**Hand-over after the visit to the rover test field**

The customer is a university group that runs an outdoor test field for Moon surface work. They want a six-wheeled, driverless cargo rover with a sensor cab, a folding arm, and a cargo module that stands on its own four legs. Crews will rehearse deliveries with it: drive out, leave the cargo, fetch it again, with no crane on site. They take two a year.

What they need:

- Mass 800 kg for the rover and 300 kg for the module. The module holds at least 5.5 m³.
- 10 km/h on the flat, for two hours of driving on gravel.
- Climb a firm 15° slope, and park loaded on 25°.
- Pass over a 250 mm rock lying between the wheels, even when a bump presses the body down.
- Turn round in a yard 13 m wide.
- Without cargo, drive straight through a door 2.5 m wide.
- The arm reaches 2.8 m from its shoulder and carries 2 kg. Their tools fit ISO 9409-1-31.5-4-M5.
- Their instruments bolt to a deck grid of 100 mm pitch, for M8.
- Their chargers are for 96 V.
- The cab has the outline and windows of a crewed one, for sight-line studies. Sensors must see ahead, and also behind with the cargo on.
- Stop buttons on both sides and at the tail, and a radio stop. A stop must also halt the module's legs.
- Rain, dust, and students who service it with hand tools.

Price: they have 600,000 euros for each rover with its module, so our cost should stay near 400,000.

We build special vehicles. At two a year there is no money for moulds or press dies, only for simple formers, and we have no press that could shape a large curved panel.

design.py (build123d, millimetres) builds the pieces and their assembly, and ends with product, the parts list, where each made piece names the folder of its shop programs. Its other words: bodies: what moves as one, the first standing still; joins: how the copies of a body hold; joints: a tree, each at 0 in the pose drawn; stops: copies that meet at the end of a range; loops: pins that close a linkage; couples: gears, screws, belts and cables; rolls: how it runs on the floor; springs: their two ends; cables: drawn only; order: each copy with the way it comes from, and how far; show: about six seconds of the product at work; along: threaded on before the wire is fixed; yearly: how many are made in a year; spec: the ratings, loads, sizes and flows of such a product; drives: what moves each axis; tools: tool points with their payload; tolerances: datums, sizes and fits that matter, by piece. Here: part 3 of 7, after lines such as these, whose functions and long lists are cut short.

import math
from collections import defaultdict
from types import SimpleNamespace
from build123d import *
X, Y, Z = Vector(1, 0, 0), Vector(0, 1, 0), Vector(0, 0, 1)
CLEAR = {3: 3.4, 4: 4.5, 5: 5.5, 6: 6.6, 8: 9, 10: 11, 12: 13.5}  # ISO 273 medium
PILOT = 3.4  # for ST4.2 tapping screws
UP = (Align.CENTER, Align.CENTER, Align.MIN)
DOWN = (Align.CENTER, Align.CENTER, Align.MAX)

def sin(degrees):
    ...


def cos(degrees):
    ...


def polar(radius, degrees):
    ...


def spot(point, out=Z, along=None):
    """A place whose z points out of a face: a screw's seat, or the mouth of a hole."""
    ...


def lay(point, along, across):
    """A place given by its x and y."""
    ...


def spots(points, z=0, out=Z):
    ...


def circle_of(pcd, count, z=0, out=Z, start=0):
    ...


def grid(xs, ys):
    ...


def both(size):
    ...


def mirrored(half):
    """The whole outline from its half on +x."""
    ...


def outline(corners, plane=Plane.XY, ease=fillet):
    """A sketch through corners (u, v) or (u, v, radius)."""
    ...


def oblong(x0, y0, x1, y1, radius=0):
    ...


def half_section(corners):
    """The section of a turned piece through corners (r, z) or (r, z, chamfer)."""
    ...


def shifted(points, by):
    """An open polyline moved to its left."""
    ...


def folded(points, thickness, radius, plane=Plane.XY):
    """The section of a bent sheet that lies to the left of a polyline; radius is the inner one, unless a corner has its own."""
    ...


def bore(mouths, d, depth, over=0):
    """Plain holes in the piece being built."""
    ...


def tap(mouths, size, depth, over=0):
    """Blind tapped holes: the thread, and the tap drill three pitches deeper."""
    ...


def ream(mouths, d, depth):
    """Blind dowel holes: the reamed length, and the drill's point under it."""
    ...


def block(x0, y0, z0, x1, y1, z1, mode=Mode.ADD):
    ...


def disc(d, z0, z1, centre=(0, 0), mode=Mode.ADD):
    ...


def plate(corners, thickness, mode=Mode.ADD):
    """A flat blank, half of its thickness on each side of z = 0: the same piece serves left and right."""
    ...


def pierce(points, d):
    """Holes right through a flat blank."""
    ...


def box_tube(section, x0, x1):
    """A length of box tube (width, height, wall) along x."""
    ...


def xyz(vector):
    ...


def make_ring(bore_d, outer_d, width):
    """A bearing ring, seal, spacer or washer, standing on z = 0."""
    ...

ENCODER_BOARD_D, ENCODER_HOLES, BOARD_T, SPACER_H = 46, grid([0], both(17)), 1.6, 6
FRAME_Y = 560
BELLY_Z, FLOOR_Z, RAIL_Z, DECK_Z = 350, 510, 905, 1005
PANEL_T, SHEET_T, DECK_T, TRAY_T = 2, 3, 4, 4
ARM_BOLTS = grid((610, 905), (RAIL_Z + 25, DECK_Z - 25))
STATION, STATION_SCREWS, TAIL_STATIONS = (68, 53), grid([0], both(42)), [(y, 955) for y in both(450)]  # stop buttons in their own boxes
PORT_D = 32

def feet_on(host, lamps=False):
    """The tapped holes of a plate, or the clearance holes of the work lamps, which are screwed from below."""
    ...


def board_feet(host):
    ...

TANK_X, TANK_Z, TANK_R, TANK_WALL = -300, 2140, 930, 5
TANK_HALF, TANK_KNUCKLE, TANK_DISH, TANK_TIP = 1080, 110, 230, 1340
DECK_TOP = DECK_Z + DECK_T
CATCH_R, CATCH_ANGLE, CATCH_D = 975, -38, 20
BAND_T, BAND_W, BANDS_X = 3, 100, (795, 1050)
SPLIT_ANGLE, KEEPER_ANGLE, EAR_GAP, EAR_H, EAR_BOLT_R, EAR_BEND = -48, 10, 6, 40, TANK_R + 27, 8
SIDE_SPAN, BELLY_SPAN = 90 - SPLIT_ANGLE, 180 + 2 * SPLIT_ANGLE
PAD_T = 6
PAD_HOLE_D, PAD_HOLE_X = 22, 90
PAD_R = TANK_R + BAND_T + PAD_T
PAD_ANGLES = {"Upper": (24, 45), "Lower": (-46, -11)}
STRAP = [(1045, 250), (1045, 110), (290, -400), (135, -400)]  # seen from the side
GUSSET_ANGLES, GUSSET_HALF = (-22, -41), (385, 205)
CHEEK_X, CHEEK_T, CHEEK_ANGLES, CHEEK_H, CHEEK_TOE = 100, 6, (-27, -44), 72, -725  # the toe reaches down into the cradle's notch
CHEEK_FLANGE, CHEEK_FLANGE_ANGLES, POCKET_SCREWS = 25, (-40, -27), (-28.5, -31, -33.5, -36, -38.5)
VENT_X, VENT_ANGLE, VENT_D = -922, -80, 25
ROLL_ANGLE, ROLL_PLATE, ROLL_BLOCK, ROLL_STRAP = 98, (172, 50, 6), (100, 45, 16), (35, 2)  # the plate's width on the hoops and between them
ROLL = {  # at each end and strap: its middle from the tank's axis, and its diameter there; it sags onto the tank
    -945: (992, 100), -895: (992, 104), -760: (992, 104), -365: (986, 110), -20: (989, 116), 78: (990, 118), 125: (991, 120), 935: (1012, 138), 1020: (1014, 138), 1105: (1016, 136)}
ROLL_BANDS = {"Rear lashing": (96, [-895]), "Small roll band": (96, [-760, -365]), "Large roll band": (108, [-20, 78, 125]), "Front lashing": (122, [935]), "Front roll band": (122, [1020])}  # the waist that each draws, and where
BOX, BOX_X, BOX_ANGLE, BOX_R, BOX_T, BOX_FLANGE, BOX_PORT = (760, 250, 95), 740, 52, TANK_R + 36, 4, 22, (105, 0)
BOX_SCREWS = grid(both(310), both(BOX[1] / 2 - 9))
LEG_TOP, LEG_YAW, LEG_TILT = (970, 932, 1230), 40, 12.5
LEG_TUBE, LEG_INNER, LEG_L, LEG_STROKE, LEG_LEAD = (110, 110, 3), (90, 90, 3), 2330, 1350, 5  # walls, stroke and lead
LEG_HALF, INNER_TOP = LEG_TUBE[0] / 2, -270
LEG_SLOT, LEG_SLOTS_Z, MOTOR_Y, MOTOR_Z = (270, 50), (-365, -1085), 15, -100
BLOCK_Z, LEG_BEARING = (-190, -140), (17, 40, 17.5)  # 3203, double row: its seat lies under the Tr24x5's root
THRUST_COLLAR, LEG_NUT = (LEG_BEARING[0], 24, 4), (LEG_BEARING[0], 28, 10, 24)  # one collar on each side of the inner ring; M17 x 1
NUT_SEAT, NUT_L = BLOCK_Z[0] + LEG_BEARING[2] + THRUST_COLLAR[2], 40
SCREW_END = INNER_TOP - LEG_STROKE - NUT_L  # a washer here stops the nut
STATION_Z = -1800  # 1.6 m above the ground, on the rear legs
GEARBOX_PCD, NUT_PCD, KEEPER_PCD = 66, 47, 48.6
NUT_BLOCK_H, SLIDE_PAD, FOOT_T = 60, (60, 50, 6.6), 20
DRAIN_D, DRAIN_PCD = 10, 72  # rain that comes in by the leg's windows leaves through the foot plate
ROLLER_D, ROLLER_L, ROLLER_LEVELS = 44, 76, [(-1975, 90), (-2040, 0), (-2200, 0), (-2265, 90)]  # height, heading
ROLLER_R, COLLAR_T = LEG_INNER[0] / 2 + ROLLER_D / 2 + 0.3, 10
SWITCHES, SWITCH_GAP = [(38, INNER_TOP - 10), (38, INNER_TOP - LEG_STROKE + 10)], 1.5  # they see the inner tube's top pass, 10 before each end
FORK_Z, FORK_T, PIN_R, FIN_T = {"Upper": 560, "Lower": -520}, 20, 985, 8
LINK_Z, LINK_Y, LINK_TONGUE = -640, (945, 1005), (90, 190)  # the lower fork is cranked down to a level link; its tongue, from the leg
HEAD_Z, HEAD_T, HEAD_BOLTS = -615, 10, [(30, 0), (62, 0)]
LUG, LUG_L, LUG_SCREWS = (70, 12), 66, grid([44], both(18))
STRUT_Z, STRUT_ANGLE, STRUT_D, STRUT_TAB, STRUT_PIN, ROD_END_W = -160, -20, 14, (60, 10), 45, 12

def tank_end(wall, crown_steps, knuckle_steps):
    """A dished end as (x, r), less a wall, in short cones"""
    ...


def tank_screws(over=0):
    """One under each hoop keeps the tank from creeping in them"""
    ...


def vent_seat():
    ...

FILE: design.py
def make_tank_shell():
    """A stock rotomoulded tank, drilled for its vent and four keeper screws."""
    with BuildPart() as shell:
        revolve(outline(mirrored(tank_end(0, 6, 10))), Axis.X)
        revolve(outline(mirrored(tank_end(TANK_WALL, 3, 3))), Axis.X, mode=Mode.SUBTRACT)
        bore(tank_screws(), PILOT, TANK_WALL + 1, 1)
        bore([vent_seat()], VENT_D, TANK_WALL + 1, 1)
    return shell.part


def make_vent():
    """Lets the tank breathe as it warms and cools."""
    r = VENT_D / 2
    with BuildPart() as vent:
        revolve(half_section([(8, -TANK_WALL - 3), (r + 0.8, -TANK_WALL - 3, 0.6), (r + 0.8, -TANK_WALL - 0.1), (r, -TANK_WALL - 0.1), (r, 0), (r + 6, 0), (r + 6, 12, 3), (0, 12), (0, 9), (8, 9)]), Axis.Z)
        bore([spot((*polar(r + 6, angle), 5), (*polar(1, angle), 0)) for angle in range(0, 360, 60)], 6, r + 1, 1)
    return vent.part


def band_line(span):
    """The inner face of a strip about +y with a bolting ear at each end: corners (y, z) or (y, z, inner radius)."""
    arc = span / 2 - 1.3
    tangent, radial, gap = Vector(polar(1, arc + 90)), Vector(polar(1, span / 2)), Vector(polar(1, span / 2 + 90))
    start = Vector(polar(TANK_R, arc))
    corner = start + tangent * ((-EAR_GAP / 2 - start.dot(gap)) / tangent.dot(gap))
    half = [tuple(corner + radial * EAR_H)[:2], (corner.X, corner.Y, EAR_BEND)]
    return [*half, (TANK_R / cos(arc), 0, TANK_R), *((y, -z, *radius) for y, z, *radius in half[::-1])]


def make_band(span, screwed=False):
    with BuildPart() as band:
        extrude(folded(band_line(span), BAND_T, EAR_BEND, Plane.YZ), BAND_W / 2, both=True)
        bore([spot((0, *polar(EAR_BOLT_R, way * span / 2)), (0, *polar(way, way * span / 2 + 90))) for way in (1, -1)], CLEAR[8], 10)
        if screwed:
            bore([spot((0, *polar(TANK_R + BAND_T, KEEPER_ANGLE)), (0, *polar(1, KEEPER_ANGLE)))], CLEAR[4], BAND_T + 1, 1)
    return band.part


def make_side_band():
    return make_band(SIDE_SPAN)


def make_belly_band():
    return make_band(BELLY_SPAN, screwed=True)


def make_pad(level):
    low, high = PAD_ANGLES[level]
    half = (BANDS_X[1] - BANDS_X[0] + BAND_W) / 2
    with BuildPart() as pad:
        revolve(outline(oblong(-half, PAD_R - PAD_T, half, PAD_R), Plane.XY.rotated((low, 0, 0))), Axis.X, high - low)
        bore([spot((x, *polar(PAD_R, angle)), (0, *polar(1, angle))) for x in both(PAD_HOLE_X) for angle in (low + 3, high - 3)], PAD_HOLE_D, PAD_T + 1, 1)
    return pad.part


def make_upper_pad():
    return make_pad("Upper")


def make_lower_pad():
    return make_pad("Lower")


def skin_patch(radius, corners, angle):
    """The part of a cylinder about x that lies behind an outline, seen from that angle."""
    view = Plane(origin=(0, 0, 0), x_dir=X, z_dir=(0, -cos(angle), -sin(angle)))
    wall = Face.revolve(Edge.make_line((-TANK_HALF, -radius, 0), (TANK_HALF, -radius, 0)), 360, Axis.X)
    return wall.intersect(Solid.extrude(outline(corners, view).face(), view.z_dir * -1.2 * radius)).faces()[0]


def rolled(radius, corners, angle):
    skin = skin_patch(radius, corners, angle)
    point = skin.position_at(0.5, 0.5)
    thicken(skin, BAND_T if skin.normal_at(point).dot(Vector(0, point.Y, point.Z)) > 0 else -BAND_T)


def make_strap(hand):
    with BuildPart() as strap:
        rolled(TANK_R + BAND_T, [(hand * x, z) for x, z in STRAP], 0)
    return strap.part


def make_left_hand_strap():
    return make_strap(1)


def make_right_hand_strap():
    return make_strap(-1)


def make_gusset():
    rise = TANK_R * sin((GUSSET_ANGLES[0] - GUSSET_ANGLES[1]) / 2)
    with BuildPart() as gusset:
        rolled(TANK_R, mirrored([(GUSSET_HALF[1], -rise), (GUSSET_HALF[0], rise)]), sum(GUSSET_ANGLES) / 2)
        bore([seat for x in flange_places() for seat in pocket_screws(x, TANK_R + BAND_T)], 5, BAND_T + 1, 1)
    return gusset.part


def flange_places():
    return both(CHEEK_X + (CHEEK_T + CHEEK_FLANGE) / 2)


def pocket_screws(x, radius):
    return [spot((x, *polar(radius, angle)), (0, *polar(1, angle))) for angle in POCKET_SCREWS]


def make_pocket_flange():
    low, high = CHEEK_FLANGE_ANGLES
    with BuildPart() as flange:
        revolve(outline(oblong(-CHEEK_FLANGE / 2, TANK_R + BAND_T, CHEEK_FLANGE / 2, TANK_R + 2 * BAND_T), Plane.XY.rotated((low, 0, 0))), Axis.X, high - low)
        bore(pocket_screws(0, TANK_R + 2 * BAND_T), CLEAR[5], BAND_T + 1, 1)
    return flange.part


def make_fin(corners, seat, thickness, holes=(), hole=0):
    """A plate that stands on the module's skin: x outward from its axis."""
    with BuildPart() as fin:
        plate(corners, thickness)
        disc(2 * seat, -thickness, thickness, mode=Mode.SUBTRACT)
        if holes:
            pierce(holes, hole)
    return fin.part


def make_fork_fin():
    return make_fin([(PAD_R - 30, -135), (PAD_R + 2, -135, 4), (PIN_R + 26, 0, 30), (PAD_R + 2, 135, 4), (PAD_R - 30, 135)], PAD_R, FIN_T, [(PIN_R, 0)], CLEAR[10])


def make_pocket_cheek():
    half, middle = (CHEEK_ANGLES[0] - CHEEK_ANGLES[1]) / 2, sum(CHEEK_ANGLES) / 2
    reach, front = TANK_R * sin(half), TANK_R + CHEEK_H
    on_toe = lambda x: (x, (CHEEK_TOE - x * sin(middle)) / cos(middle))  # its underside is level
    return make_fin([(*on_toe(TANK_R - 24), 2), (*on_toe(front), 12), (front, reach, 12), (TANK_R - 24, reach)], TANK_R + BAND_T, CHEEK_T, [polar(CATCH_R, CATCH_ANGLE - middle)], CLEAR[10])


def make_box_foot():
    return make_fin(oblong(TANK_R - 30, -60, BOX_R, 60), TANK_R + BAND_T, 6)


def make_pocket_lintel():
    with BuildPart() as lintel:
        plate(oblong(-CHEEK_X + CHEEK_T / 2, -25, CHEEK_X - CHEEK_T / 2, 25), CHEEK_T)
    return lintel.part


def make_guide_rod():
    with BuildPart() as rod:
        disc(12, -120, 120)
    return rod.part


def make_catch_bar():
    half = CHEEK_X - CHEEK_T / 2
    with BuildPart() as bar:
        disc(CATCH_D, -half, half)
        tap([spot((0, 0, half)), spot((0, 0, -half), -Z)], 10, 18)
    return bar.part


def make_roll_plate():
    """Bridges a pair of hoops; a lashing goes round its waist."""
    wide, waist, thick = ROLL_PLATE
    inner, outer = ((BANDS_X[1] - BANDS_X[0] + way * BAND_W) / 2 for way in (-1, 1))
    with BuildPart() as bridge:
        plate(mirrored([(inner - 20, -waist / 2, 10), (inner, -wide / 2, 4), (outer, -wide / 2, 4), (outer, wide / 2, 4), (inner, wide / 2, 4), (inner - 20, waist / 2, 10)]), thick)
    return bridge.part


def make_roll_block():
    length, height, thick = ROLL_BLOCK
    with BuildPart() as bracket:
        plate(mirrored([(length / 2 - 4, 0), (length / 2 - 4, height, 6)]), thick)
        pierce(grid(both(length / 4), [height / 2]), 20)
    return bracket.part


def make_roll():
    """Along x, with z out from the tank's axis: a waist under each strap, and the roll swelling between them."""
    half, waists = ROLL_STRAP[0] / 2 + 1, {x: d for d, places in ROLL_BANDS.values() for x in places}

    def rounding(x):
        r = ROLL[x][1] / 2
        return [(waists[x] / 2 - 4, 0), (waists[x] / 2 - 4, half - 2), (r, half + 16)] if x in waists else [(0.8 * r, 0), (r, 10)]

    with BuildPart() as roll:
        for x, d in waists.items():
            with Locations(spot((x, 0, ROLL[x][0]), X)):
                Cylinder(d / 2, 2 * half)
        for aft, fore in zip(ROLL, list(ROLL)[1:]):
            start, run = Vector(aft, 0, ROLL[aft][0]), Vector(fore - aft, 0, ROLL[fore][0] - ROLL[aft][0])
            near, far = ([(r, z) for r, z in rounding(x) if z < 0.7 * run.length] for x in (aft, fore))
            with BuildPart(mode=Mode.PRIVATE) as belly:
                revolve(half_section([(0, 0), *near, *((r, run.length - z) for r, z in far[::-1]), (0, run.length)]), Axis.Z)
            with Locations(spot(start, run, Y)):
                add(belly.part)
    return roll.part


def make_roll_band(name):
    """About x; a lashing also goes round the plate."""
    (d, places), (width, thick) = ROLL_BANDS[name], ROLL_STRAP
    under, half = TANK_R + BAND_T - ROLL[places[0]][0], ROLL_PLATE[1] / 2
    with BuildPart() as band:
        for more, mode in ((thick, Mode.ADD), (0, Mode.SUBTRACT)):
            with BuildSketch(Plane.YZ):
                Circle(d / 2 + more)
                if "lashing" in name:
                    Polygon(*mirrored([(half + more, under - more), (half + more + 0.1, under), polar(d / 2 + more, -35)]), align=None)
            extrude(amount=width / 2, both=True, mode=mode)
    return band.part


def make_box_base():
    with BuildPart() as base:
        plate(oblong(-BOX[0] / 2, -BOX[1] / 2, BOX[0] / 2, BOX[1] / 2, 8), BOX_T)
        pierce(BOX_SCREWS + feet_on("module box"), 4)
        pierce(board_feet("module box"), 3)
        pierce([BOX_PORT], PORT_D)
    return base.part


def box_tool(skin=0):
    """The inside of the formed cover, or with skin its outside: a tapered hood on a flange."""
    length, width, height = BOX
    with BuildPart() as tool:
        inset = BOX_FLANGE + 3 - skin
        with BuildSketch():
            RectangleRounded(length - 2 * inset, width - 2 * inset, 28 + skin)
        extrude(amount=height - 3 + skin, taper=5)
        chamfer(tool.edges().group_by(Axis.Z)[-1], 8 + 0.6 * skin)
    return tool.part


COVER_SKIN = 2.4


def make_box_cover():
    with BuildPart() as cover:
        block(-BOX[0] / 2, -BOX[1] / 2, 0, BOX[0] / 2, BOX[1] / 2, COVER_SKIN)
        add(box_tool(COVER_SKIN))
        add(box_tool(), mode=Mode.SUBTRACT)
        bore(spots(BOX_SCREWS, COVER_SKIN), CLEAR[4], COVER_SKIN)
    return cover.part


def make_height_sensor():
    with BuildPart() as sensor:
        block(-18, -15, 0, 18, 15, 14)
        disc(24, 14, 26)
    return sensor.part


def leg_face(z):
    """Where the inner face of the leg on +x, +y passes a height."""
    down = (LEG_TOP[2] - LEG_HALF * sin(LEG_TILT) - z) / cos(LEG_TILT)
    return Vector(*LEG_TOP[:2], z) + Vector(polar(down * sin(LEG_TILT) - LEG_HALF * cos(LEG_TILT), LEG_YAW))


def lug_root():
    return leg_face(FORK_Z["Upper"] - (FORK_T + LUG[1]) / 2)


def fork_layout(level, root):
    """The pins' y, the fork's flanks between the fins, and a point inward and aside from the leg's face."""
    out, across = Vector(polar(1, LEG_YAW)), Vector(polar(1, LEG_YAW + 90))
    at = lambda inward, aside, *radius: (*tuple(root - out * inward + across * aside)[:2], *radius)
    return math.sqrt(PIN_R ** 2 - FORK_Z[level] ** 2), BANDS_X[0] + FIN_T / 2, BANDS_X[1] - FIN_T / 2, at


def make_upper_fork():
    (pin, x0, x1, at), half = fork_layout("Upper", lug_root()), LUG[0] / 2
    with BuildPart() as fork:
        plate([at(16, -half, 5), at(16, half, 5), at(LUG_L, half, 30), (x0, pin + 42, 20), (x0, pin - 18, 3), (x0 + 30, pin - 18, 3), (x0 + 30, pin + 24, 10), (x1 - 55, pin + 105, 15), (x1 - 30, pin + 50, 30),
               (x1 - 30, pin - 18, 3), (x1, pin - 18, 3), (x1, pin + 90, 60)], FORK_T)
        pierce([at(*screw) for screw in LUG_SCREWS], CLEAR[8])
        bore([spot((x0, pin, 0), -X), spot((x1, pin, 0), X)], 10, 30)
    return fork.part

def make_lower_fork():
    """The level link: a cross bar under the two cranks, braced to a tongue that points at the leg."""
    (_, x0, x1, at), (near, far), (tip, root), half = fork_layout("Lower", leg_face(HEAD_Z)), LINK_Y, LINK_TONGUE, FORK_T / 2 + 0.2
    with BuildPart() as fork:
        plate([(x0 - 4, near, 4), (x1 + 4, near, 4), (x1 + 16, near + 22, 20), at(root + 6, -half, 30), at(tip, -half, 2), at(tip, half, 2), at(root + 6, half, 12), (x0 - 4, far, 4)], FORK_T)
        plate([(x0 + 60, near + 26, 8), (x1 - 45, near + 22, 10), (x1 - 25, far + 10, 10)], FORK_T, Mode.SUBTRACT)
    return fork.part


def make_fork_crank():
    """x outward, y up."""
    pin, z, (near, far), foot = fork_layout("Lower", leg_face(HEAD_Z))[0], FORK_Z["Lower"], LINK_Y, LINK_Z + FORK_T / 2
    with BuildPart() as crank:
        plate([(pin - 26, z, 14), (pin, z + 28, 14), (pin + 50, z - 15, 60), (near + 5, foot + 28, 60), (far - 2, foot + 14, 8), (far - 2, foot), (near - 25, foot, 30), (pin + 25, z - 52, 80)], FORK_T)
        pierce([(pin, z)], 10)
    return crank.part


def make_fork_head():
    """One of two cheeks on the link's tongue: x inward from the leg's face, y up."""
    low, (tip, root) = LINK_Z - HEAD_Z - FORK_T / 2, LINK_TONGUE
    with BuildPart() as head:
        plate([(8, -18, 10), (45, -24, 20), (tip - 10, low - 10, 20), (root - 5, low, 3), (root - 5, low + FORK_T, 3), (tip + 30, low + FORK_T + 14, 60), (tip - 15, 26, 20), (16, 24, 10)], HEAD_T)
        pierce(HEAD_BOLTS, CLEAR[10])
    return head.part


def make_lower_lug():
    lean = sin(LEG_TILT) / cos(LEG_TILT)
    with BuildPart() as lug:
        plate([(-42 * lean, -42), (25, -20, 20), (80, -18, 10), (80, 18, 10), (35, 20, 20), (42 * lean, 42)], FORK_T)
        pierce(HEAD_BOLTS, CLEAR[10])
    return lug.part


def make_leg_lug():
    lean = LUG[1] / 2 * sin(LEG_TILT) / cos(LEG_TILT)
    with BuildPart() as lug:
        extrude(outline([(-lean, -LUG[1] / 2), (LUG_L, -LUG[1] / 2), (LUG_L, LUG[1] / 2), (lean, LUG[1] / 2)], Plane.XZ), LUG[0] / 2, both=True)
        pierce(LUG_SCREWS, 8)
    return lug.part


def strut_layout():
    """The diagonal strut lies in the upright plane of its leg."""
    across, normal = Vector(polar(1, LEG_YAW + 90)), Vector(0, *polar(1, STRUT_ANGLE))
    y, z = polar(PAD_R, STRUT_ANGLE)
    root = Vector(LEG_TOP[0] + (y - LEG_TOP[1]) * cos(LEG_YAW) / sin(LEG_YAW), y, z)
    way = (normal - across * normal.dot(across)).normalized()
    inward = -Vector(*polar(cos(LEG_TILT), LEG_YAW), sin(LEG_TILT))
    low, high = root + way * STRUT_PIN, leg_face(STRUT_Z) + inward * 24
    return SimpleNamespace(root=root, way=way, across=across, inward=inward, mitre=way.get_angle(normal), low=low, high=high, length=round((high - low).length - 66))


def make_strut_tab():
    lean = STRUT_TAB[1] / 2 * math.tan(math.radians(strut_layout().mitre))
    with BuildPart() as tab:
        extrude(outline([(lean, -STRUT_TAB[1] / 2), (STRUT_PIN + 12, -STRUT_TAB[1] / 2), (STRUT_PIN + 12, STRUT_TAB[1] / 2), (-lean, STRUT_TAB[1] / 2)], Plane.XZ), STRUT_TAB[0] / 2, both=True)
        pierce([(STRUT_PIN, 0)], 8)
    return tab.part


def make_leg_tab():
    with BuildPart() as tab:
        plate([(0, -45), (40, -12, 12), (40, 12, 12), (0, 45)], STRUT_TAB[1])
        pierce([(24, 0)], 8)
    return tab.part


def make_strut():
    half = strut_layout().length / 2
    with BuildPart() as strut:
        disc(STRUT_D, -half, half)
        tap([spot((0, 0, half)), spot((0, 0, -half), -Z)], 8, 20)
    return strut.part


def make_rod_end():
    """The bolt goes along z; the shank points to +x."""
    with BuildPart() as end:
        with Locations(spot((9, 0, 0), X)):
            Cylinder(4, 33, align=UP)
        disc(24, -4.5, 4.5)
        disc(13, -ROD_END_W / 2, ROD_END_W / 2)
        pierce([(0, 0)], 8.1)
    return end.part


# ---------------------------------------------------------------- legs (z up along the leg from its top, x outward)
def leg_wall(heading, half=LEG_HALF):
    return Plane(origin=(*polar(half, heading), 0), x_dir=(*polar(1, heading + 90), 0), z_dir=(*polar(1, heading), 0))


def wall_spots(z, half):
    return [spot((*polar(half, heading), z), (*polar(1, heading), 0)) for heading in (0, 90, 180, 270)]


def station_seat(way):
    return Location(leg_wall(90 * way)) * Pos(0, STATION_Z, 0)


def make_leg_tube():
    wall = LEG_TUBE[2]
    with BuildPart() as tube:
        block(-LEG_HALF, -LEG_HALF, -LEG_L, LEG_HALF, LEG_HALF, 0)
        block(wall - LEG_HALF, wall - LEG_HALF, -LEG_L, LEG_HALF - wall, LEG_HALF - wall, 0, Mode.SUBTRACT)
        for heading in (0, 90, 180, 270):
            with BuildSketch(leg_wall(heading)):
                with Locations(*((0, z) for z in LEG_SLOTS_Z[:1 + (heading % 180 > 0)])):
                    SlotOverall(*LEG_SLOT, rotation=90)
                with Locations(*((0, z) for z, turn in ROLLER_LEVELS if turn != heading % 180)):
                    RectangleRounded(ROLLER_L + 8, 44, 7)
                if heading == 180:  # the motor stands out here
                    with Locations((-MOTOR_Y, 0)):
                        SlotCenterToCenter(-2 * MOTOR_Z, 62, rotation=90)
            extrude(amount=-wall, mode=Mode.SUBTRACT)
        bore(wall_spots(sum(BLOCK_Z) / 2, LEG_HALF), CLEAR[8], wall)
        bore([spot((-LEG_HALF, y, z), -X) for y, z in SWITCHES], 8, wall)  # M8 x 1 switches
        bore([station_seat(way) * hole for way in (1, -1) for hole in spots(STATION_SCREWS)], 4, wall)
    return tube.part


def make_inner_leg():
    half, wall = LEG_INNER[0] / 2, LEG_INNER[2]
    with BuildPart() as tube:
        block(-half, -half, -LEG_L, half, half, INNER_TOP)
        block(wall - half, wall - half, -LEG_L, half - wall, half - wall, INNER_TOP, Mode.SUBTRACT)
        bore(wall_spots(INNER_TOP - NUT_BLOCK_H / 2, half), CLEAR[6], wall)
    return tube.part


def make_foot_plate():
    with BuildPart() as foot:
        plate(oblong(-LEG_HALF - 3, -LEG_HALF - 3, LEG_HALF + 3, LEG_HALF + 3, 12), FOOT_T)
        pierce([(0, 0)], 16)
        bore(circle_of(DRAIN_PCD, 4, FOOT_T / 2), DRAIN_D, FOOT_T)
    return foot.part


def make_foot():
    with BuildPart() as foot:
        revolve(half_section([(0, 30), (8, 30, 1), (8, 0), (13, 0), (13, -22), (50, -40), (50, -55, 4), (0, -55)]), Axis.Z)
    return foot.part


def make_bearing_block():
    r, (low, high), seat = LEG_HALF - LEG_TUBE[2] - 0.3, BLOCK_Z, LEG_BEARING[1] / 2 - 0.005
    with BuildPart() as holder:
        revolve(half_section([(seat, low, 0.5), (r, low, 1), (r, high, 1), (24, high, 0.5), (24, NUT_SEAT), (17, NUT_SEAT), (17, low + LEG_BEARING[2]), (seat, low + LEG_BEARING[2])]), Axis.Z)
        tap(wall_spots((low + high) / 2, r), 8, 13)
        tap(circle_of(GEARBOX_PCD, 2, high, start=45), 6, 13)
        tap(circle_of(KEEPER_PCD, 2, low, -Z, 135), 5, 11)
    return holder.part


def make_nut_block():
    r = LEG_INNER[0] / 2 - LEG_INNER[2] - 0.3
    with BuildPart() as holder:
        revolve(half_section(oblong(18.05, INNER_TOP - NUT_BLOCK_H, r, INNER_TOP, 1)), Axis.Z)
        tap(wall_spots(INNER_TOP - NUT_BLOCK_H / 2, r), 6, 16)
        tap(circle_of(NUT_PCD, 2, INNER_TOP, start=45), 5, 12)
    return holder.part


def make_slide_pad():
    """Its sheet is skimmed to the gap between the tubes before it is cut"""
    length, width, thick = SLIDE_PAD
    with BuildPart() as pad:
        extrude(outline(oblong(-length / 2, -width / 2, length / 2, width / 2, 5)), thick)
        with Locations((0, 0, thick)):
            CounterSinkHole(6.4 / 2, 7.5, counter_sink_angle=90)
    return pad.part


def make_lead_screw():
    shoulder, seat, top = BLOCK_Z[0] - THRUST_COLLAR[2], LEG_BEARING[0] / 2, NUT_SEAT + LEG_NUT[2] + 2
    with BuildPart() as screw:
        revolve(half_section([(0, SCREW_END), (12, SCREW_END, 2), (12, shoulder), (seat, shoulder), (seat, top, 0.5), (7, top), (7, MOTOR_Z + 25, 1), (0, MOTOR_Z + 25)]), Axis.Z)
        block(5, -8, MOTOR_Z - 35, 8, 8, MOTOR_Z + 25, Mode.SUBTRACT)  # drive flat
        tap([spot((0, 0, SCREW_END), -Z)], 10, 22)
    return screw.part


def make_lead_nut():
    with BuildPart() as nut:
        revolve(half_section([(12.1, -NUT_L), (18, -NUT_L), (18, 0), (30, 0), (30, 10), (12.1, 10)]), Axis.Z)
        bore(circle_of(NUT_PCD, 2, 10, start=45), CLEAR[5], 10)
    return nut.part


def make_leg_motor():
    low, high = BLOCK_Z[1], BLOCK_Z[1] + 70
    with BuildPart() as motor:
        extrude(outline(oblong(-44, -44, 44, 44, 14), Plane.XY.offset(low)), high - low)
        with Locations(spot((-40, MOTOR_Y, MOTOR_Z - 2), -X)):
            Cylinder(26, 50, align=UP)
            with Locations((0, 0, 50)):
                Cylinder(34, 95, align=UP)
        disc(30.2, low, high, mode=Mode.SUBTRACT)
        disc(50.2, MOTOR_Z - 10.1, MOTOR_Z + 10.1, mode=Mode.SUBTRACT)
        bore(circle_of(GEARBOX_PCD, 2, high, start=45), CLEAR[6], high - low)
    return motor.part


def make_leg_motor_sleeve():
    with BuildPart() as sleeve:
        disc(30, MOTOR_Z - 34, MOTOR_Z + 28)
        disc(50, MOTOR_Z - 10, MOTOR_Z + 10)  # the worm wheel
        with BuildSketch(Plane.XY.offset(MOTOR_Z - 34)):
            Circle(7.02)
            with Locations((10.02, 0)):
                Rectangle(10, 20, mode=Mode.SUBTRACT)
        extrude(amount=62, mode=Mode.SUBTRACT)
    return sleeve.part


def make_leg_plug():
    inside = LEG_HALF - LEG_TUBE[2]
    with BuildPart() as plug:
        extrude(outline(oblong(-LEG_HALF - 3, -LEG_HALF - 3, LEG_HALF + 3, LEG_HALF + 3, 3)), 5)
        block(-inside, -inside, -55, inside, inside, 0)
        block(3 - inside, 3 - inside, -55, inside - 3, inside - 3, 0, Mode.SUBTRACT)
    return plug.part


def make_roller_plate():
    with BuildPart() as collar:
        plate(mirrored([(40, -28, 60), (ROLLER_R + 15, -15, 12), (ROLLER_R + 15, 15, 12), (40, 28, 60)]), COLLAR_T)
        pierce([(ROLLER_R, 0)], 10.1)
        pierce([(-ROLLER_R, 0)], 8)
    return collar.part


def make_roller():
    end, half = LEG_HALF - 0.3, ROLLER_L / 2
    with BuildPart() as roller:
        revolve(half_section([(5.15, -end), (10, -end), (10, -half), (ROLLER_D / 2, -half, 2), (ROLLER_D / 2, half, 2), (10, half), (10, end), (5.15, end)]), Axis.Z)
    return roller.part


def make_proximity_switch():
    with BuildPart() as switch:
        disc(8, LEG_INNER[0] / 2 + SWITCH_GAP - LEG_HALF, 28)
        with BuildSketch():
            RegularPolygon(6.5, 6, major_radius=False)
        extrude(amount=4)
    return switch.part


# ---------------------------------------------------------------- arm (a joint: z out of its output face, x toward its pad)
LARGE = SimpleNamespace(name="Large", od=192, flat=84, pad_z=-76, pad=grid((-18, 0, 18), both(22)), pad_screw=8, back=-104, web=12, body_d=160, body_z=-48, stator_z=-82, lead_r=49, lead_d=7,
                        flange_d=190, flange_z=(-20, -10), flange_pcd=178, flange_screw=6, flange_angles=range(30, 331, 20), input_d=56, rotor_screw=40,
                        out_d=140, out_pcd=98, out_screw=8, out_screws=12, pilot=60, dowel=(8, 16), cap_d=150, cap_end=100, cap_h=75, groove=20, cable=8,
                        cup_d=130, cup_floor=8, rise=55, neck=13, neck_d=90, plug_h=23, cup_screw=8, cup_screws=12, ratio=160, rated=720, peak=1140, speed=20,
                        motor=SimpleNamespace(od=115, stack=25, wind=6.5, gap_d=87, bore=72, rim=2.8), brake=SimpleNamespace(od=88, length=22, pcd=48, screw=3, hub=34, bore=24, key=0, start=0, tapped=12))
SMALL = SimpleNamespace(name="Small", od=104, flat=48, pad_z=-46, pad=grid(both(11), both(11)), pad_screw=5, back=-68, web=10, body_d=74, body_z=-32, stator_z=-50, lead_r=30.5, lead_d=5,
                        flange_d=94, flange_z=(-13, -6), flange_pcd=84, flange_screw=4, flange_angles=range(30, 331, 60), input_d=37, rotor_screw=25,
                        out_d=62, out_pcd=50, out_screw=4, out_screws=8, pilot=40, dowel=(4, 12), cap_d=94, cap_end=94, cap_h=66, groove=10, cable=6,
                        cup_d=72, cup_floor=6, rise=29, neck=3, neck_d=53, plug_h=15, cup_screw=4, cup_screws=4, ratio=100, rated=40, peak=82, speed=60,
                        motor=SimpleNamespace(od=70, stack=10, wind=5, gap_d=52, bore=40, rim=1.7), brake=SimpleNamespace(od=55, length=22, pcd=48, screw=3, hub=34, bore=24, key=0, start=0, tapped=12))
ARM_BORE, ARM_WAY, CAP_WALL, JOINT_BOARD_D, JOINT_BOARD_HOLE = 18, 16, 2.5, 71, 14
ARM_BEARING, BRAKE_RECESS, PILOT_DEPTH = (25, 37, 7), 1.5, 6  # 6805, under the brake
MAGNET_RING, OUTPUT_RING_Z, ENCODER_H = (24, 36, 4), 8.5, 14  # the encoder reads one ring on the rotor and one on the guard tube; heights from the brake
SHOULDER, UPPER_ARM, UPPER_ARM_RISE, FOREARM, FOREARM_RISE = Vector(760, -688, 965), 1700, 6.6, 1400, 1.5
DRUM_D, DRUM_L, DRUM_FLAT, DRUM_PAD_Z, LID_PCD = 150, 110, 68, 64, 124
ADAPTER_NECK, ADAPTER_H, ADAPTER_FLOOR, ADAPTER_SPIGOT, BOOM_FLANGE_D, BOOM_FLANGE_T, BOOM_PCD = 12, 24, 16, 92, 130, 12, 117
SLEEVES = {"Boom sleeve": (96, 150), "Forearm sleeve": (70, 110), "Wrist sleeve": (70, 90)}  # tube, and where the sleeve ends, from the pad
SLEEVE_WALL, BOOM_START, WRIST_START, BOOM_PIN, BOOM_PIN_AT = 4, ADAPTER_H + BOOM_FLANGE_T, 24, (4, 8), 30  # the pins clock each tube while its glue sets
BOOM_L, FOREBOOM_L = UPPER_ARM - DRUM_FLAT - LARGE.flat - 2 * BOOM_START, FOREARM - DRUM_FLAT - SMALL.flat - BOOM_START - WRIST_START
ARM_PLATE_T, ARM_BASE_X, ARM_BASE_Z, ARM_BASE_Y, ARM_NOTCH = 20, (565, 935), (712, 1050), 800, (110, 868)
SHROUD_TOP, SHROUD_BEVEL, SHROUD_SCREWS_Z = 863, 60, (740, 785)
ARM_KNEES_X, KNEE_T, KNEE_BOLTS_Z = (SHOULDER.X - 110, SHOULDER.X + 110), 20, (735, 850)  # they back the plate from two deck beams
PAD_PIN_D, PAD_PIN_L, PAD_PIN_PCD, PAD_DOWEL_L, GUARD_TUBE = 10, 55, 72, 20, (16, 1.5)
GUARD_SEAT, GUARD_BUSH_L = GUARD_TUBE[0] / 2 + 0.025, 10
ISO_FLANGE = SimpleNamespace(d=40, pcd=31.5, screw=5, pin=5, pilot=20, face=22)  # ISO 9409-1-31.5-4-M5
TOOL_D, TOOL_Z = 84, 76
ARM_SPACER = -SHOULDER.Y - LARGE.flat - FRAME_Y - ARM_PLATE_T
YAW_Z = SHOULDER.Z - LARGE.flat - LARGE.rise
YAW_SWING = 100  # each way from straight aft, until the boom's drum nears the deck rail; inboard, the module is set down and the boom raised first
ELBOW = Vector(SHOULDER.X, SHOULDER.Z) + Vector(polar(UPPER_ARM, 180 - UPPER_ARM_RISE))  # stowed, as (x, z)
WRIST = ELBOW + Vector(polar(FOREARM, FOREARM_RISE))
STOW_RAIL, STOW_RAIL_X, STOW_RAIL_Y = (80, 40, 3), (-1020, -450), -785
STOW_Y, STOW_CHEEK_T, STOW_SADDLE_T, STOW_BOLTS = -800, 10, 20, grid((-889, -832), [1037])
OUTRIGGER, OUTRIGGERS_X, OUTRIGGER_Y, OUTRIGGER_BOLTS_Y = (70, 12), (-912, -500), (-775, -402), (-485, -425)
REST_W, REST_T, REST_PAD, REST_BOLTS = 100, 6, (90, 40, 4), grid(both(30), [-440])
STOW_HOLES = grid(OUTRIGGERS_X, OUTRIGGER_BOLTS_Y) + [(WRIST.X + u, y) for u, y in REST_BOLTS]


def pad_of(joint):
    return spot((joint.flat, 0, joint.pad_z), X, Z)


def pad_screws(joint, z=0, out=Z):
    return spots(joint.pad, z, out)


def pad_pins(z=0, out=Z, start=90):
    """Two pins take the twist on a large pad: across the joint's axis on a housing, along it on a drum."""
    return circle_of(PAD_PIN_PCD, 2, z, out, start)


def cap_screws(joint, z, out=Z):
    return circle_of(joint.cap_d - 12, 3, z, out, 60)


def cup_screws(joint, r=None):
    z, r = joint.rise - joint.neck - (joint.plug_h + 3) / 2, r or joint.cup_d / 2
    return [spot((*polar(r, a), z), (*polar(1, a), 0)) for a in range(0, 360, 360 // joint.cup_screws)]


def flange_screws(joint, z):
    return spots([polar(joint.flange_pcd / 2, angle) for angle in joint.flange_angles], z)


def output_screws(joint, z=0):
    return circle_of(joint.out_pcd, joint.out_screws, z)


def output_dowels(joint, z=0):
    return circle_of(joint.out_pcd, 2, z, start=180 / joint.out_screws)


def rotor_screws(joint, z):
    return circle_of(joint.input_d - 5, 6, z, -Z)


def rotor_top(joint):
    return joint.stator_z + joint.motor.stack + 2


def brake_rear(joint):
    return joint.back + BRAKE_RECESS - joint.brake.length


def make_joint_housing(joint):
    stator, front, floor, recess, seat = joint.motor.od / 2, joint.flange_z[0], joint.back + joint.web, joint.back + BRAKE_RECESS, ARM_BEARING[1] / 2 - 0.005
    with BuildPart() as housing:
        revolve(half_section([(16.5, recess + ARM_BEARING[2]), (seat, recess + ARM_BEARING[2]), (seat, recess, 0.3), (joint.brake.od / 2 + 0.03, recess), (joint.brake.od / 2 + 0.03, joint.back, 0.3),
                              (joint.od / 2, joint.back, 3), (joint.od / 2, front, 2), (joint.body_d / 2 + 0.02, front, 0.5), (joint.body_d / 2 + 0.02, joint.body_z - 1), (stator + 0.025, joint.body_z - 1, 0.3),
                              (stator + 0.025, joint.stator_z), (stator - joint.motor.rim, joint.stator_z), (stator - joint.motor.rim, floor), (16.5, floor)]), Axis.Z)
        block(joint.flat, -joint.od, joint.back, joint.od, joint.od, 0, Mode.SUBTRACT)
        with BuildSketch(Plane.YZ.offset(joint.flat)):  # the cable's groove, from the pad to the cap
            with Locations((0, joint.back)):
                SlotCenterToCenter(2 * (joint.pad_z - joint.back), 10, rotation=90)
        extrude(amount=-joint.groove, mode=Mode.SUBTRACT)
        tap([pad_of(joint) * hole for hole in pad_screws(joint)], joint.pad_screw, 18 if joint is LARGE else 8.5)
        if joint is LARGE:
            ream([pad_of(joint) * hole for hole in pad_pins()], PAD_PIN_D, 12)
        tap(flange_screws(joint, front), joint.flange_screw, 2 * joint.flange_screw + 1)
        tap(cap_screws(joint, joint.back, -Z), 3, 8)
        bore(circle_of(joint.brake.pcd, 3, recess, -Z), 3, floor - recess)
        bore(spots([(0, -joint.lead_r)], joint.back, -Z), joint.lead_d, joint.web)  # the phases in their sleeve
        bore(spots([polar(joint.lead_r, -150)], joint.back, -Z), 4, joint.web)  # the Hall lines
    return housing.part


def make_large_housing():
    return make_joint_housing(LARGE)


def make_small_housing():
    return make_joint_housing(SMALL)


def make_wave_housing(joint):
    (low, high), body, out = joint.flange_z, joint.body_d / 2, joint.out_d / 2 + 0.1
    with BuildPart() as housing:
        revolve(half_section([(joint.input_d / 2 + 0.1, joint.body_z), (body, joint.body_z), (body, low), (joint.flange_d / 2, low), (joint.flange_d / 2, high), (body, high), (body, -2), (out, -2), (out, low - 2), (joint.input_d / 2 + 0.1, low - 2)]), Axis.Z)
        bore(flange_screws(joint, high), CLEAR[joint.flange_screw], high - low)
    return housing.part


def make_wave_output(joint):
    inside, low = joint.input_d / 2 + 0.1, joint.flange_z[0] - 1.9
    with BuildPart() as output:
        revolve(half_section([(inside, low), (joint.out_d / 2, low), (joint.out_d / 2, 0), (joint.pilot / 2, 0), (joint.pilot / 2, -PILOT_DEPTH), (inside, -PILOT_DEPTH)]), Axis.Z)
        bore(output_screws(joint), joint.out_screw, 2 * joint.out_screw)
        bore(output_dowels(joint), joint.dowel[0], joint.dowel[1] / 2)
    return output.part


def make_wave_input(joint):
    with BuildPart() as shaft:
        revolve(half_section(oblong(joint.input_d / 2 - 5, rotor_top(joint), joint.input_d / 2, -PILOT_DEPTH - 1)), Axis.Z)
        bore(rotor_screws(joint, rotor_top(joint)), 3, 11)
    return shaft.part


def make_rotor_sleeve(joint):
    """Its spigot enters the reducer's input, and six screws draw the two together."""
    drum, top, spigot, journal = joint.motor.bore / 2 - 0.015, rotor_top(joint), joint.input_d / 2 - 5.015, ARM_BEARING[0] / 2 - 0.015
    low, step, end, stem = joint.stator_z - 4, joint.back + BRAKE_RECESS, brake_rear(joint) - MAGNET_RING[2] - 0.5, MAGNET_RING[0] / 2 - 0.02
    with BuildPart() as sleeve:
        revolve(half_section([(ARM_BORE / 2, end, 0.5), (stem, end, 0.5), (stem, step - 0.3), (journal, step + 0.3), (journal, low), (drum + 2, low, 0.3), (drum + 2, low + 2), (drum, low + 2), (drum, top, 0.5),
                              (spigot, top), (spigot, top + 8, 0.5), (ARM_BORE / 2, top + 8, 0.5)]), Axis.Z)
        bore(rotor_screws(joint, low), CLEAR[3], top - low)
    return sleeve.part


def make_large_rotor_sleeve():
    return make_rotor_sleeve(LARGE)


def make_small_rotor_sleeve():
    return make_rotor_sleeve(SMALL)


def make_guard_tube(joint):
    """Turns with the output: it keeps the cable off the fast rotor, and brings the joint's angle back to the encoder."""
    d, wall = GUARD_TUBE
    end = brake_rear(joint) - ENCODER_H + 0.5
    with BuildPart() as tube:
        disc(d, end, -PILOT_DEPTH / 2)
        disc(d - 2 * wall, end, -PILOT_DEPTH / 2, mode=Mode.SUBTRACT)
    return tube.part


def make_large_guard_tube():
    return make_guard_tube(LARGE)


def make_small_guard_tube():
    return make_guard_tube(SMALL)


def make_tube_flange(joint):
    """Centres the guard tube in the output's pilot bore."""
    r, top = joint.pilot / 2 - 0.02, -PILOT_DEPTH / 2
    with BuildPart() as flange:
        revolve(half_section([(GUARD_SEAT, -22, 0.5), (11, -22, 0.5), (11, -PILOT_DEPTH), (r, -PILOT_DEPTH, 0.3), (r, top, 0.3), (GUARD_SEAT, top, 0.5)]), Axis.Z)
    return flange.part


def make_large_tube_flange():
    return make_tube_flange(LARGE)


def make_small_tube_flange():
    return make_tube_flange(SMALL)


def encoder_screws(z, out=Z):
    return circle_of(LARGE.brake.pcd, 3, z, out, 60)


def make_joint_encoder():
    """The read heads lie between the two rings, on three pillars that also carry the joint board."""
    with BuildPart() as encoder:
        disc(LARGE.brake.pcd + 6, MAGNET_RING[2] + 1, OUTPUT_RING_Z - 0.5)
        disc(GUARD_TUBE[0] + 3, 0, ENCODER_H, mode=Mode.SUBTRACT)
        with Locations(*encoder_screws(0)):
            Cylinder(3.5, ENCODER_H, align=UP)
        bore(encoder_screws(ENCODER_H), 3.2, ENCODER_H)
    return encoder.part


def make_joint_board():
    with BuildPart() as board:
        disc(JOINT_BOARD_D, 0, BOARD_T)
        disc(JOINT_BOARD_HOLE, 0, BOARD_T, mode=Mode.SUBTRACT)
        bore(encoder_screws(BOARD_T), 3.2, BOARD_T)
    return board.part


CAP_FOOT = 19


def make_joint_cap(joint):
    r, end, top, waist = joint.cap_d / 2, joint.cap_end / 2, joint.back - joint.cap_h, joint.back - 45
    taper = lambda inset: [(r - inset, waist)] if end < r else []
    with BuildPart() as cap:
        revolve(half_section([(r - CAP_WALL, joint.back), (r, joint.back), *taper(0), (end, top, 2), (0, top), (0, top + CAP_WALL), (end - CAP_WALL, top + CAP_WALL), *taper(CAP_WALL)]), Axis.Z)
        with Locations(*cap_screws(joint, joint.back, -Z)):
            Cylinder(5, joint.back - waist + 6 if end < r else joint.cap_h - CAP_WALL, align=UP)
        with Locations((0, 0, joint.back)):
            with PolarLocations(r - 4, 3, start_angle=60):
                Box(4, 10, joint.back - waist, align=DOWN)
        bore(cap_screws(joint, top, -Z), 6.5, joint.cap_h - CAP_FOOT)
        bore(cap_screws(joint, top, -Z), CLEAR[3], joint.cap_h)
    return cap.part


def make_large_cap():
    return make_joint_cap(LARGE)


def make_small_cap():
    return make_joint_cap(SMALL)


def output_foot(joint):
    """The start of a half section that stands on a reducer's output, its spigot in the pilot bore."""
    r, low = joint.pilot / 2 - 0.02, 0.2 - PILOT_DEPTH / 2
    return [(ARM_WAY / 2, low, 0.5), (r, low, 0.5), (r, 0)]


def drill_for_output(joint):
    bore(output_screws(joint, joint.cup_floor), CLEAR[joint.out_screw], joint.cup_floor)
    bore(output_dowels(joint, joint.cup_floor), joint.dowel[0], joint.cup_floor)


def make_output_cup(joint):
    r, inside, rim = joint.cup_d / 2, joint.cup_d / 2 - 6, joint.rise - joint.neck - 3
    with BuildPart() as cup:
        revolve(half_section([*output_foot(joint), (r, 0, 1), (r, rim, 1), (inside, rim, 0.8), (inside, joint.cup_floor), (ARM_WAY / 2, joint.cup_floor, 0.5)]), Axis.Z)
        drill_for_output(joint)
        bore(cup_screws(joint), CLEAR[joint.cup_screw], 8)
    return cup.part


def make_large_cup():
    return make_output_cup(LARGE)


def make_small_cup():
    return make_output_cup(SMALL)


def make_pad_plug(joint):
    """Screwed to the next joint's pad, it enters the cup and is held by radial screws."""
    r, top, neck = joint.cup_d / 2 - 6.03, joint.rise - joint.neck, joint.neck_d / 2
    low = top - joint.plug_h
    with BuildPart() as plug:
        revolve(half_section([(ARM_WAY / 2, low, 0.5), (r, low, 1), (r, top - 3), (r + 6, top - 3, 0.5), (r + 6, top, 0.5), (neck, top), (neck, joint.rise, 0.5), (ARM_WAY / 2, joint.rise, 0.5)]), Axis.Z)
        bore(pad_screws(joint, low, -Z), CLEAR[joint.pad_screw], joint.plug_h + joint.neck)
        tap(cup_screws(joint, r), joint.cup_screw, 16 if joint is LARGE else 10)
        if joint is LARGE:
            ream(pad_pins(joint.rise), PAD_PIN_D, PAD_DOWEL_L / 2)
    return plug.part


def make_large_plug():
    return make_pad_plug(LARGE)


def make_small_plug():
    return make_pad_plug(SMALL)


def drum_pad():
    return spot((DRUM_FLAT, 0, DRUM_PAD_Z), X, Z)


def lid_screws(z):
    return circle_of(LID_PCD, 3, z, start=60)


def make_boom_drum():
    r = DRUM_D / 2
    with BuildPart() as drum:
        revolve(half_section([*output_foot(LARGE), (r, 0, 3), (r, DRUM_L, 5), (57, DRUM_L, 1), (57, LARGE.cup_floor), (ARM_WAY / 2, LARGE.cup_floor, 0.5)]), Axis.Z)
        block(DRUM_FLAT, -r, 0, r, r, DRUM_L, Mode.SUBTRACT)
        drill_for_output(LARGE)
        bore([drum_pad() * hole for hole in pad_screws(LARGE)], LARGE.pad_screw, 20)
        bore([drum_pad() * hole for hole in pad_pins(start=0)], PAD_PIN_D, 14)
        bore([drum_pad()], ARM_WAY, 14)
        tap(lid_screws(DRUM_L), 4, 10)
    return drum.part


def make_drum_lid():
    with BuildPart() as lid:
        revolve(half_section([(0, DRUM_L), (54.5, DRUM_L), (54.5, DRUM_L - 4), (56.9, DRUM_L - 4, 0.8), (56.9, DRUM_L), (67, DRUM_L), (67, DRUM_L + 4, 1), (0, DRUM_L + 4)]), Axis.Z)
        bore(lid_screws(DRUM_L + 4), CLEAR[4], 4)
    return lid.part


def boom_screws(z):
    return circle_of(BOOM_PCD, 12, z, start=15)


def make_boom_adapter():
    """Screwed and pinned to a pad; a boom is bolted to it from outside, so its own screws can be reached again."""
    neck, flange, spigot = LARGE.neck_d / 2, BOOM_FLANGE_D / 2, ADAPTER_SPIGOT / 2 - 0.02
    with BuildPart() as adapter:
        revolve(half_section([(ARM_WAY / 2, 0, 0.5), (neck, 0, 0.5), (neck, ADAPTER_NECK), (flange, ADAPTER_NECK, 1), (flange, ADAPTER_H, 0.5), (spigot, ADAPTER_H), (spigot, ADAPTER_H + 4, 0.8),
                              (38, ADAPTER_H + 4), (38, ADAPTER_FLOOR), (ARM_WAY / 2, ADAPTER_FLOOR, 0.5)]), Axis.Z)
        bore(pad_screws(LARGE, ADAPTER_FLOOR), CLEAR[LARGE.pad_screw], ADAPTER_FLOOR)
        ream(pad_pins(0, -Z) + pad_pins(0, -Z, 0), PAD_PIN_D, PAD_DOWEL_L / 2)
        bore(boom_screws(ADAPTER_H), 6, ADAPTER_H - ADAPTER_NECK)
    return adapter.part


def boom_pins(radius, z):
    return [spot((x, 0, z), X * x) for x in both(radius)]


def make_sleeve(name):
    """z runs from the pad that its adapter stands on."""
    r, end = SLEEVES[name][0] / 2, SLEEVES[name][1]
    pilot = [(r - 2, ADAPTER_H + 4.5), (ADAPTER_SPIGOT / 2, ADAPTER_H + 4.5)] if r - 2 < ADAPTER_SPIGOT / 2 else []
    with BuildPart() as sleeve:
        revolve(half_section([(ADAPTER_SPIGOT / 2, ADAPTER_H, 0.5), (BOOM_FLANGE_D / 2, ADAPTER_H, 0.5), (BOOM_FLANGE_D / 2, BOOM_START, 1), (r + SLEEVE_WALL, BOOM_START), (r + SLEEVE_WALL, end, 2),
                              (r + 0.1, end, 0.8), (r + 0.1, BOOM_START), (r - 2, BOOM_START), *pilot]), Axis.Z)
        bore(boom_screws(BOOM_START), CLEAR[6], BOOM_FLANGE_T)
        bore(boom_pins(r + SLEEVE_WALL, BOOM_START + BOOM_PIN_AT), BOOM_PIN[0], SLEEVE_WALL + 1)
    return sleeve.part


def make_boom_sleeve():
    return make_sleeve("Boom sleeve")


def make_forearm_sleeve():
    return make_sleeve("Forearm sleeve")


def wrist_screws():
    """The small plug's radial screws, seen from the pad."""
    return [flipped(SMALL.rise) * seat for seat in cup_screws(SMALL, SLEEVES["Wrist sleeve"][0] / 2 + SLEEVE_WALL)]


def make_wrist_sleeve():
    """Takes a small plug as a cup does; z runs from the pad."""
    r, end = SLEEVES["Wrist sleeve"][0] / 2, SLEEVES["Wrist sleeve"][1]
    inside, mouth = SMALL.cup_d / 2 - 6, SMALL.neck + 3
    with BuildPart() as sleeve:
        revolve(half_section([(inside, mouth, 0.8), (r + SLEEVE_WALL, mouth, 1), (r + SLEEVE_WALL, end, 2), (r + 0.1, end, 0.8), (r + 0.1, WRIST_START), (inside, WRIST_START)]), Axis.Z)
        bore(wrist_screws(), CLEAR[SMALL.cup_screw], 11)
        bore(boom_pins(r + SLEEVE_WALL, WRIST_START + BOOM_PIN_AT), BOOM_PIN[0], SLEEVE_WALL + 1)
    return sleeve.part


def make_boom(d, length):
    with BuildPart() as boom:
        add(make_ring(d - 5, d, length))
        bore(boom_pins(d / 2, BOOM_PIN_AT) + boom_pins(d / 2, length - BOOM_PIN_AT), BOOM_PIN[0], 4)
    return boom.part


def tool_screws(z):
    return circle_of(ISO_FLANGE.pcd, 4, z, start=45)


def tool_pin(z, out=Z):
    return spots([(ISO_FLANGE.pcd / 2, 0)], z, out)


def make_tool_flange():
    face, pilot = ISO_FLANGE.face, ISO_FLANGE.pilot / 2
    with BuildPart() as flange:
        revolve(half_section([*output_foot(SMALL), (SMALL.out_d / 2, 0, 0.5), (SMALL.out_d / 2, SMALL.cup_floor, 0.5), (ISO_FLANGE.d / 2, SMALL.cup_floor), (ISO_FLANGE.d / 2, face, 0.5),
                              (pilot, face, 0.5), (pilot, face - 6), (ARM_WAY / 2, face - 6)]), Axis.Z)
        drill_for_output(SMALL)
        tap(tool_screws(face), ISO_FLANGE.screw, 10)
        ream(tool_pin(face), ISO_FLANGE.pin, 6)
    return flange.part


def make_tool_changer():
    """The arm's half: locking balls in its nose, a key that clocks the tool, and spring contacts."""
    face, pilot = ISO_FLANGE.face, ISO_FLANGE.pilot / 2 - 0.02
    seat = TOOL_Z - 14
    with BuildPart() as tool:
        revolve(half_section([(0, face - 4), (pilot, face - 4, 0.5), (pilot, face), (TOOL_D / 2, face, 6), (TOOL_D / 2, seat, 2), (10, seat), (10, TOOL_Z, 2), (0, TOOL_Z)]), Axis.Z)
        with Locations((0, 0, seat + 8)):
            with PolarLocations(9, 6, 15):
                Sphere(2.5, rotation=(0, 0, 180))
        block(28, -3, seat, 36, 3, seat + 6)
        for y in (-6, -2, 2, 6):
            disc(2, seat, seat + 2, (-30, y))
        bore(tool_screws(seat), 9.5, seat - face - 8)
        bore(tool_screws(seat), CLEAR[ISO_FLANGE.screw], seat - face)
        bore(tool_pin(face, -Z), ISO_FLANGE.pin, 7)
    return tool.part


def make_arm_plate():
    """x along the rover, y up; the shoulder swings through its notch."""
    pad = lay((SHOULDER.X, YAW_Z + LARGE.pad_z, ARM_PLATE_T / 2), Y, -X)
    (aft, fore), (low, high), (left, right) = ARM_BASE_X, ARM_BASE_Z, (SHOULDER.X + u for u in both(ARM_NOTCH[0]))
    with BuildPart() as back:
        plate([(aft, low, 10), (fore, low, 10), (fore, high, 10), (right, high, 10), (right, ARM_NOTCH[1], 20), (left, ARM_NOTCH[1], 20), (left, DECK_Z, 10), (aft, DECK_Z, 10)], ARM_PLATE_T)
        pierce(grid(ARM_KNEES_X, KNEE_BOLTS_Z), CLEAR[10])
        pierce(ARM_BOLTS, 10)
        tap([spot((x, z, 0), X * way) for x, way in zip(ARM_BASE_X, (-1, 1)) for z in SHROUD_SCREWS_Z], 4, 12)
        bore([pad * hole for hole in pad_screws(LARGE)], CLEAR[8], ARM_PLATE_T)
        bore([pad * hole for hole in pad_pins()], PAD_PIN_D, ARM_PLATE_T)
        bore([pad], ARM_WAY, ARM_PLATE_T)
    return back.part


def make_arm_knee():
    """x outward, y up."""
    with BuildPart() as knee:
        plate([(FRAME_Y, ARM_BASE_Z[0]), (FRAME_Y, RAIL_Z), (200, RAIL_Z), (200, RAIL_Z - 20, 10), (FRAME_Y - 50, ARM_BASE_Z[0], 20)], KNEE_T)
        tap([spot((FRAME_Y, z, 0), X) for z in KNEE_BOLTS_Z], 10, 28)
    return knee.part


def shroud_slot(width, z):
    """Open toward the arm plate, so that the shroud slides on over the yaw joint."""
    with BuildSketch(Plane.XY.offset(z)) as slot:
        with Locations((SHOULDER.X, SHOULDER.Y + 100)):
            SlotCenterToCenter(200, width, rotation=90)
    extrude(slot.sketch, 10, both=True, mode=Mode.SUBTRACT)


def shroud_corners():
    """The inside of the shroud, seen from the right."""
    aft, fore, floor = ARM_BASE_X[0] - 0.1, ARM_BASE_X[1] + 0.1, ARM_BASE_Z[0] - 0.5
    return [(fore, SHROUD_TOP), (fore, floor), (aft, floor), (aft, SHROUD_TOP - SHROUD_BEVEL), (aft + SHROUD_BEVEL, SHROUD_TOP)]


def shroud_screws():
    return [spot((x + way * (SHEET_T + 0.1), -FRAME_Y - ARM_PLATE_T / 2, z), X * way) for x, way in zip(ARM_BASE_X, (-1, 1)) for z in SHROUD_SCREWS_Z]


def make_shroud_pan():
    with BuildPart() as pan:
        extrude(folded(shroud_corners()[:4], SHEET_T, SHEET_T, Plane.XZ.offset(FRAME_Y - 4)), ARM_BASE_Y - FRAME_Y + 4, dir=-Y)
        shroud_slot(LARGE.cap_d + 4, ARM_BASE_Z[0])
        bore(shroud_screws(), CLEAR[4], SHEET_T)
    return pan.part


def make_shroud_lid():
    corners, start = shroud_corners(), FRAME_Y + ARM_PLATE_T + 0.5
    with BuildPart() as lid:
        extrude(folded([(corners[3][0] + 0.1, corners[3][1] + 0.1), corners[4], corners[0]], SHEET_T, SHEET_T, Plane.XZ.offset(start)), ARM_BASE_Y - start, dir=-Y)
        shroud_slot(LARGE.cup_d + 4, SHROUD_TOP)
    return lid.part


def make_shroud_face():
    corners = shroud_corners()
    with BuildPart() as face:
        plate([(*p, 5) for p in shifted([corners[-1], *corners, corners[0]], SHEET_T / 2)[1:-1]], SHEET_T)
    return face.part


def make_arm_spacer():
    with BuildPart() as spacer:
        revolve(half_section(oblong(ARM_WAY / 2, 0, 46, ARM_SPACER, 1)), Axis.Z)
        bore(pad_screws(LARGE, ARM_SPACER), CLEAR[8], ARM_SPACER)
        bore(pad_pins(ARM_SPACER), PAD_PIN_D, ARM_SPACER)
    return spacer.part


def make_stow_rail():
    with BuildPart() as rail:
        box_tube(STOW_RAIL, *STOW_RAIL_X)
    return rail.part


def make_stow_outrigger():
    with BuildPart() as outrigger:
        plate(oblong(-OUTRIGGER[0] / 2, OUTRIGGER_Y[0], OUTRIGGER[0] / 2, OUTRIGGER_Y[1], 8), OUTRIGGER[1])
        pierce(grid([0], OUTRIGGER_BOLTS_Y), CLEAR[8])
    return outrigger.part


def make_stow_cheek():
    """x along the rover, y up; its nose guards the elbow from behind."""
    with BuildPart() as cheek:
        plate([(-960, DECK_TOP), (-800, DECK_TOP), (-800, 1060, 10), (-845, 1082, 8), (-1000, 1110), (-1040, 1110, 12), (-1075, 1080, 12), (-1075, 1045, 12), (-990, 1040, 30)], STOW_CHEEK_T)
        pierce([(ELBOW.X, ELBOW.Y)], LARGE.od + 16)
        pierce(STOW_BOLTS, CLEAR[10])
    return cheek.part


def make_stow_saddle():
    """The elbow's housing lies in it, and lifts straight out."""
    with BuildPart() as saddle:
        plate([(-955, DECK_TOP), (-808, DECK_TOP), (-808, 1056, 8), (-852, 1090, 4), (-1008, 1095, 4), (-1008, 1055, 8)], STOW_SADDLE_T)
        pierce([(ELBOW.X, ELBOW.Y)], LARGE.od + 0.3)
        pierce(STOW_BOLTS, CLEAR[10])
    return saddle.part

def rest_top():
    return WRIST.Y - SMALL.od / 2 - REST_PAD[2] - 0.1


def make_wrist_rest():
    """Reaches up from the deck, under the wrist's first housing."""
    top, foot = rest_top() - REST_T, REST_BOLTS[0][1]
    with BuildPart() as rest:
        extrude(folded([(SHOULDER.Y - 35, top), (SHOULDER.Y + 45, top), (foot - 70, DECK_TOP), (foot + 30, DECK_TOP)], REST_T, 2 * REST_T, Plane.YZ), REST_W / 2, both=True)
        bore(spots(REST_BOLTS, DECK_TOP + REST_T), CLEAR[8], REST_T)
    return rest.part


def make_rest_pad():
    length, width, thick = REST_PAD
    with BuildPart() as pad:
        extrude(outline(oblong(-length / 2, -width / 2, length / 2, width / 2, 6)), thick)
    return pad.part


# ---------------------------------------------------------------- where each copy stands, and in what order it goes on
PLACES, BODIES = defaultdict(list), defaultdict(list, chassis=[])
JOINS, JOINTS, LOOPS, COUPLES, STOPS, SPRINGS, DRIVES, WHEELS, TOOLS, CABLES, ORDER = ([] for _ in range(11))
FRAMES, FRAMES_ON, NAMED = {}, defaultdict(list), {}
HERE = [Location()]


class Bench:
    """A sub-assembly: a frame to place copies in, the body they belong to, and its steps."""

    def __init__(self, frame=Location(), body="chassis", steps=None):
        self.frame, self.body, self.steps = frame, body, [] if steps is None else steps

    def within(self, place=Location(), body=None):
        return Bench(self.frame * place, body or self.body, self.steps)

    def aside(self, place=Location(), body=None):
        return Bench(self.frame * place, body or self.body)

    def point(self, point=(0, 0, 0)):
        return xyz((self.frame * Pos(point)).position)

    def way(self, way):
        return xyz((self.frame * Pos(way)).position - self.frame.position)

    def local(self, way):
        """A way given in the rover's frame, as this bench sees it."""
        return Vector(Bench(self.frame.inverse()).way(way))

    def place(self, name, place=Location(), body=None):
        PLACES[name].append(self.frame * place)
        BODIES[body or self.body].append(f"{name}-{len(PLACES[name])}")
        return BODIES[body or self.body][-1]

    def step(self, copies, way=Z, travel=200):
        """way is where the copies come from, or a list of straight moves from their place outward."""
        way_in = {"path": [self.way(move) for move in way]} if isinstance(way, list) else {"from": self.way(way), "travel": travel}
        self.steps.append({"put": copies, **(way_in if self.steps else {})})

    def fit(self, name, place=Location(), way=Z, travel=200, **joins):
        """One copy; weld=, glue=, press= and so on name what it is joined to."""
        copy = self.place(name, place)
        self.step([copy], way, travel)
        for how, others in joins.items():
            JOINS.extend([copy, other, how] for other in ([others] if isinstance(others, str) else others))
        return copy

    def unit(self, parts, place=Location(), way=Z, travel=200):
        """The parts of a bought unit, each (name, body)."""
        copies = [self.place(name, place, body) for name, body in parts]
        self.step(copies, way, travel)
        return copies

    def screw(self, name, seats, travel=40, then=None):
        """Fasteners, each put in along its own axis; then is a sideways move that brings it there."""
        ways, copies = defaultdict(list), []
        for seat in seats:
            copies.append(self.place(name, seat))
            ways[tuple(round(v, 6) for v in (seat * Pos(Z)).position - seat.position)].append(copies[-1])
        for way, together in ways.items():
            self.step(together, way if then is None else [Vector(way) * travel, then], travel)
        return copies

    def pin(self, name, seats, into, travel=30):
        """Dowels, pressed into one piece; the other slips over them."""
        JOINS.extend([copy, into, "press"] for copy in self.screw(name, seats, travel))

    def add(self, name, bench, way=Z, travel=300):
        ORDER.append({"group": name, "steps": bench.steps})
        self.step(["@" + name], way, travel)

    def joint(self, name, on, axis=Z, at=(0, 0, 0), kind="hinge", **more):
        """The joint of the body of the same name."""
        JOINTS.append({"name": name, "type": kind, "on": on, "moves": name, "at": self.point(at), "axis": self.way(axis), **more})


def cap(size, length):
    return f"Screw M{size}x{length}"


def button(size, length):
    return f"Button screw M{size}x{length}"


def bolt(size, length):
    """Class 12.9, for the joints that carry a drive's torque."""
    return f"Steel screw M{size}x{length}"


def dowel(d, length):
    return f"Dowel {d}x{length}"


def spring_pin(d, length):
    return f"Spring pin {d}x{length}"


def grommet(wall, cable=0):
    return f"Sealing grommet {wall} mm for {cable}" if cable else f"Grommet {wall} mm"


def flipped(z=0):
    return spot((0, 0, z), -Z, X)


def upright(y, side=1):
    """A flat blank standing along the rover."""
    return lay((0, side * y, 0), X, Z)


def crosswise(x):
    """A flat blank standing across the rover."""
    return lay((x, 0, 0), Y, Z)
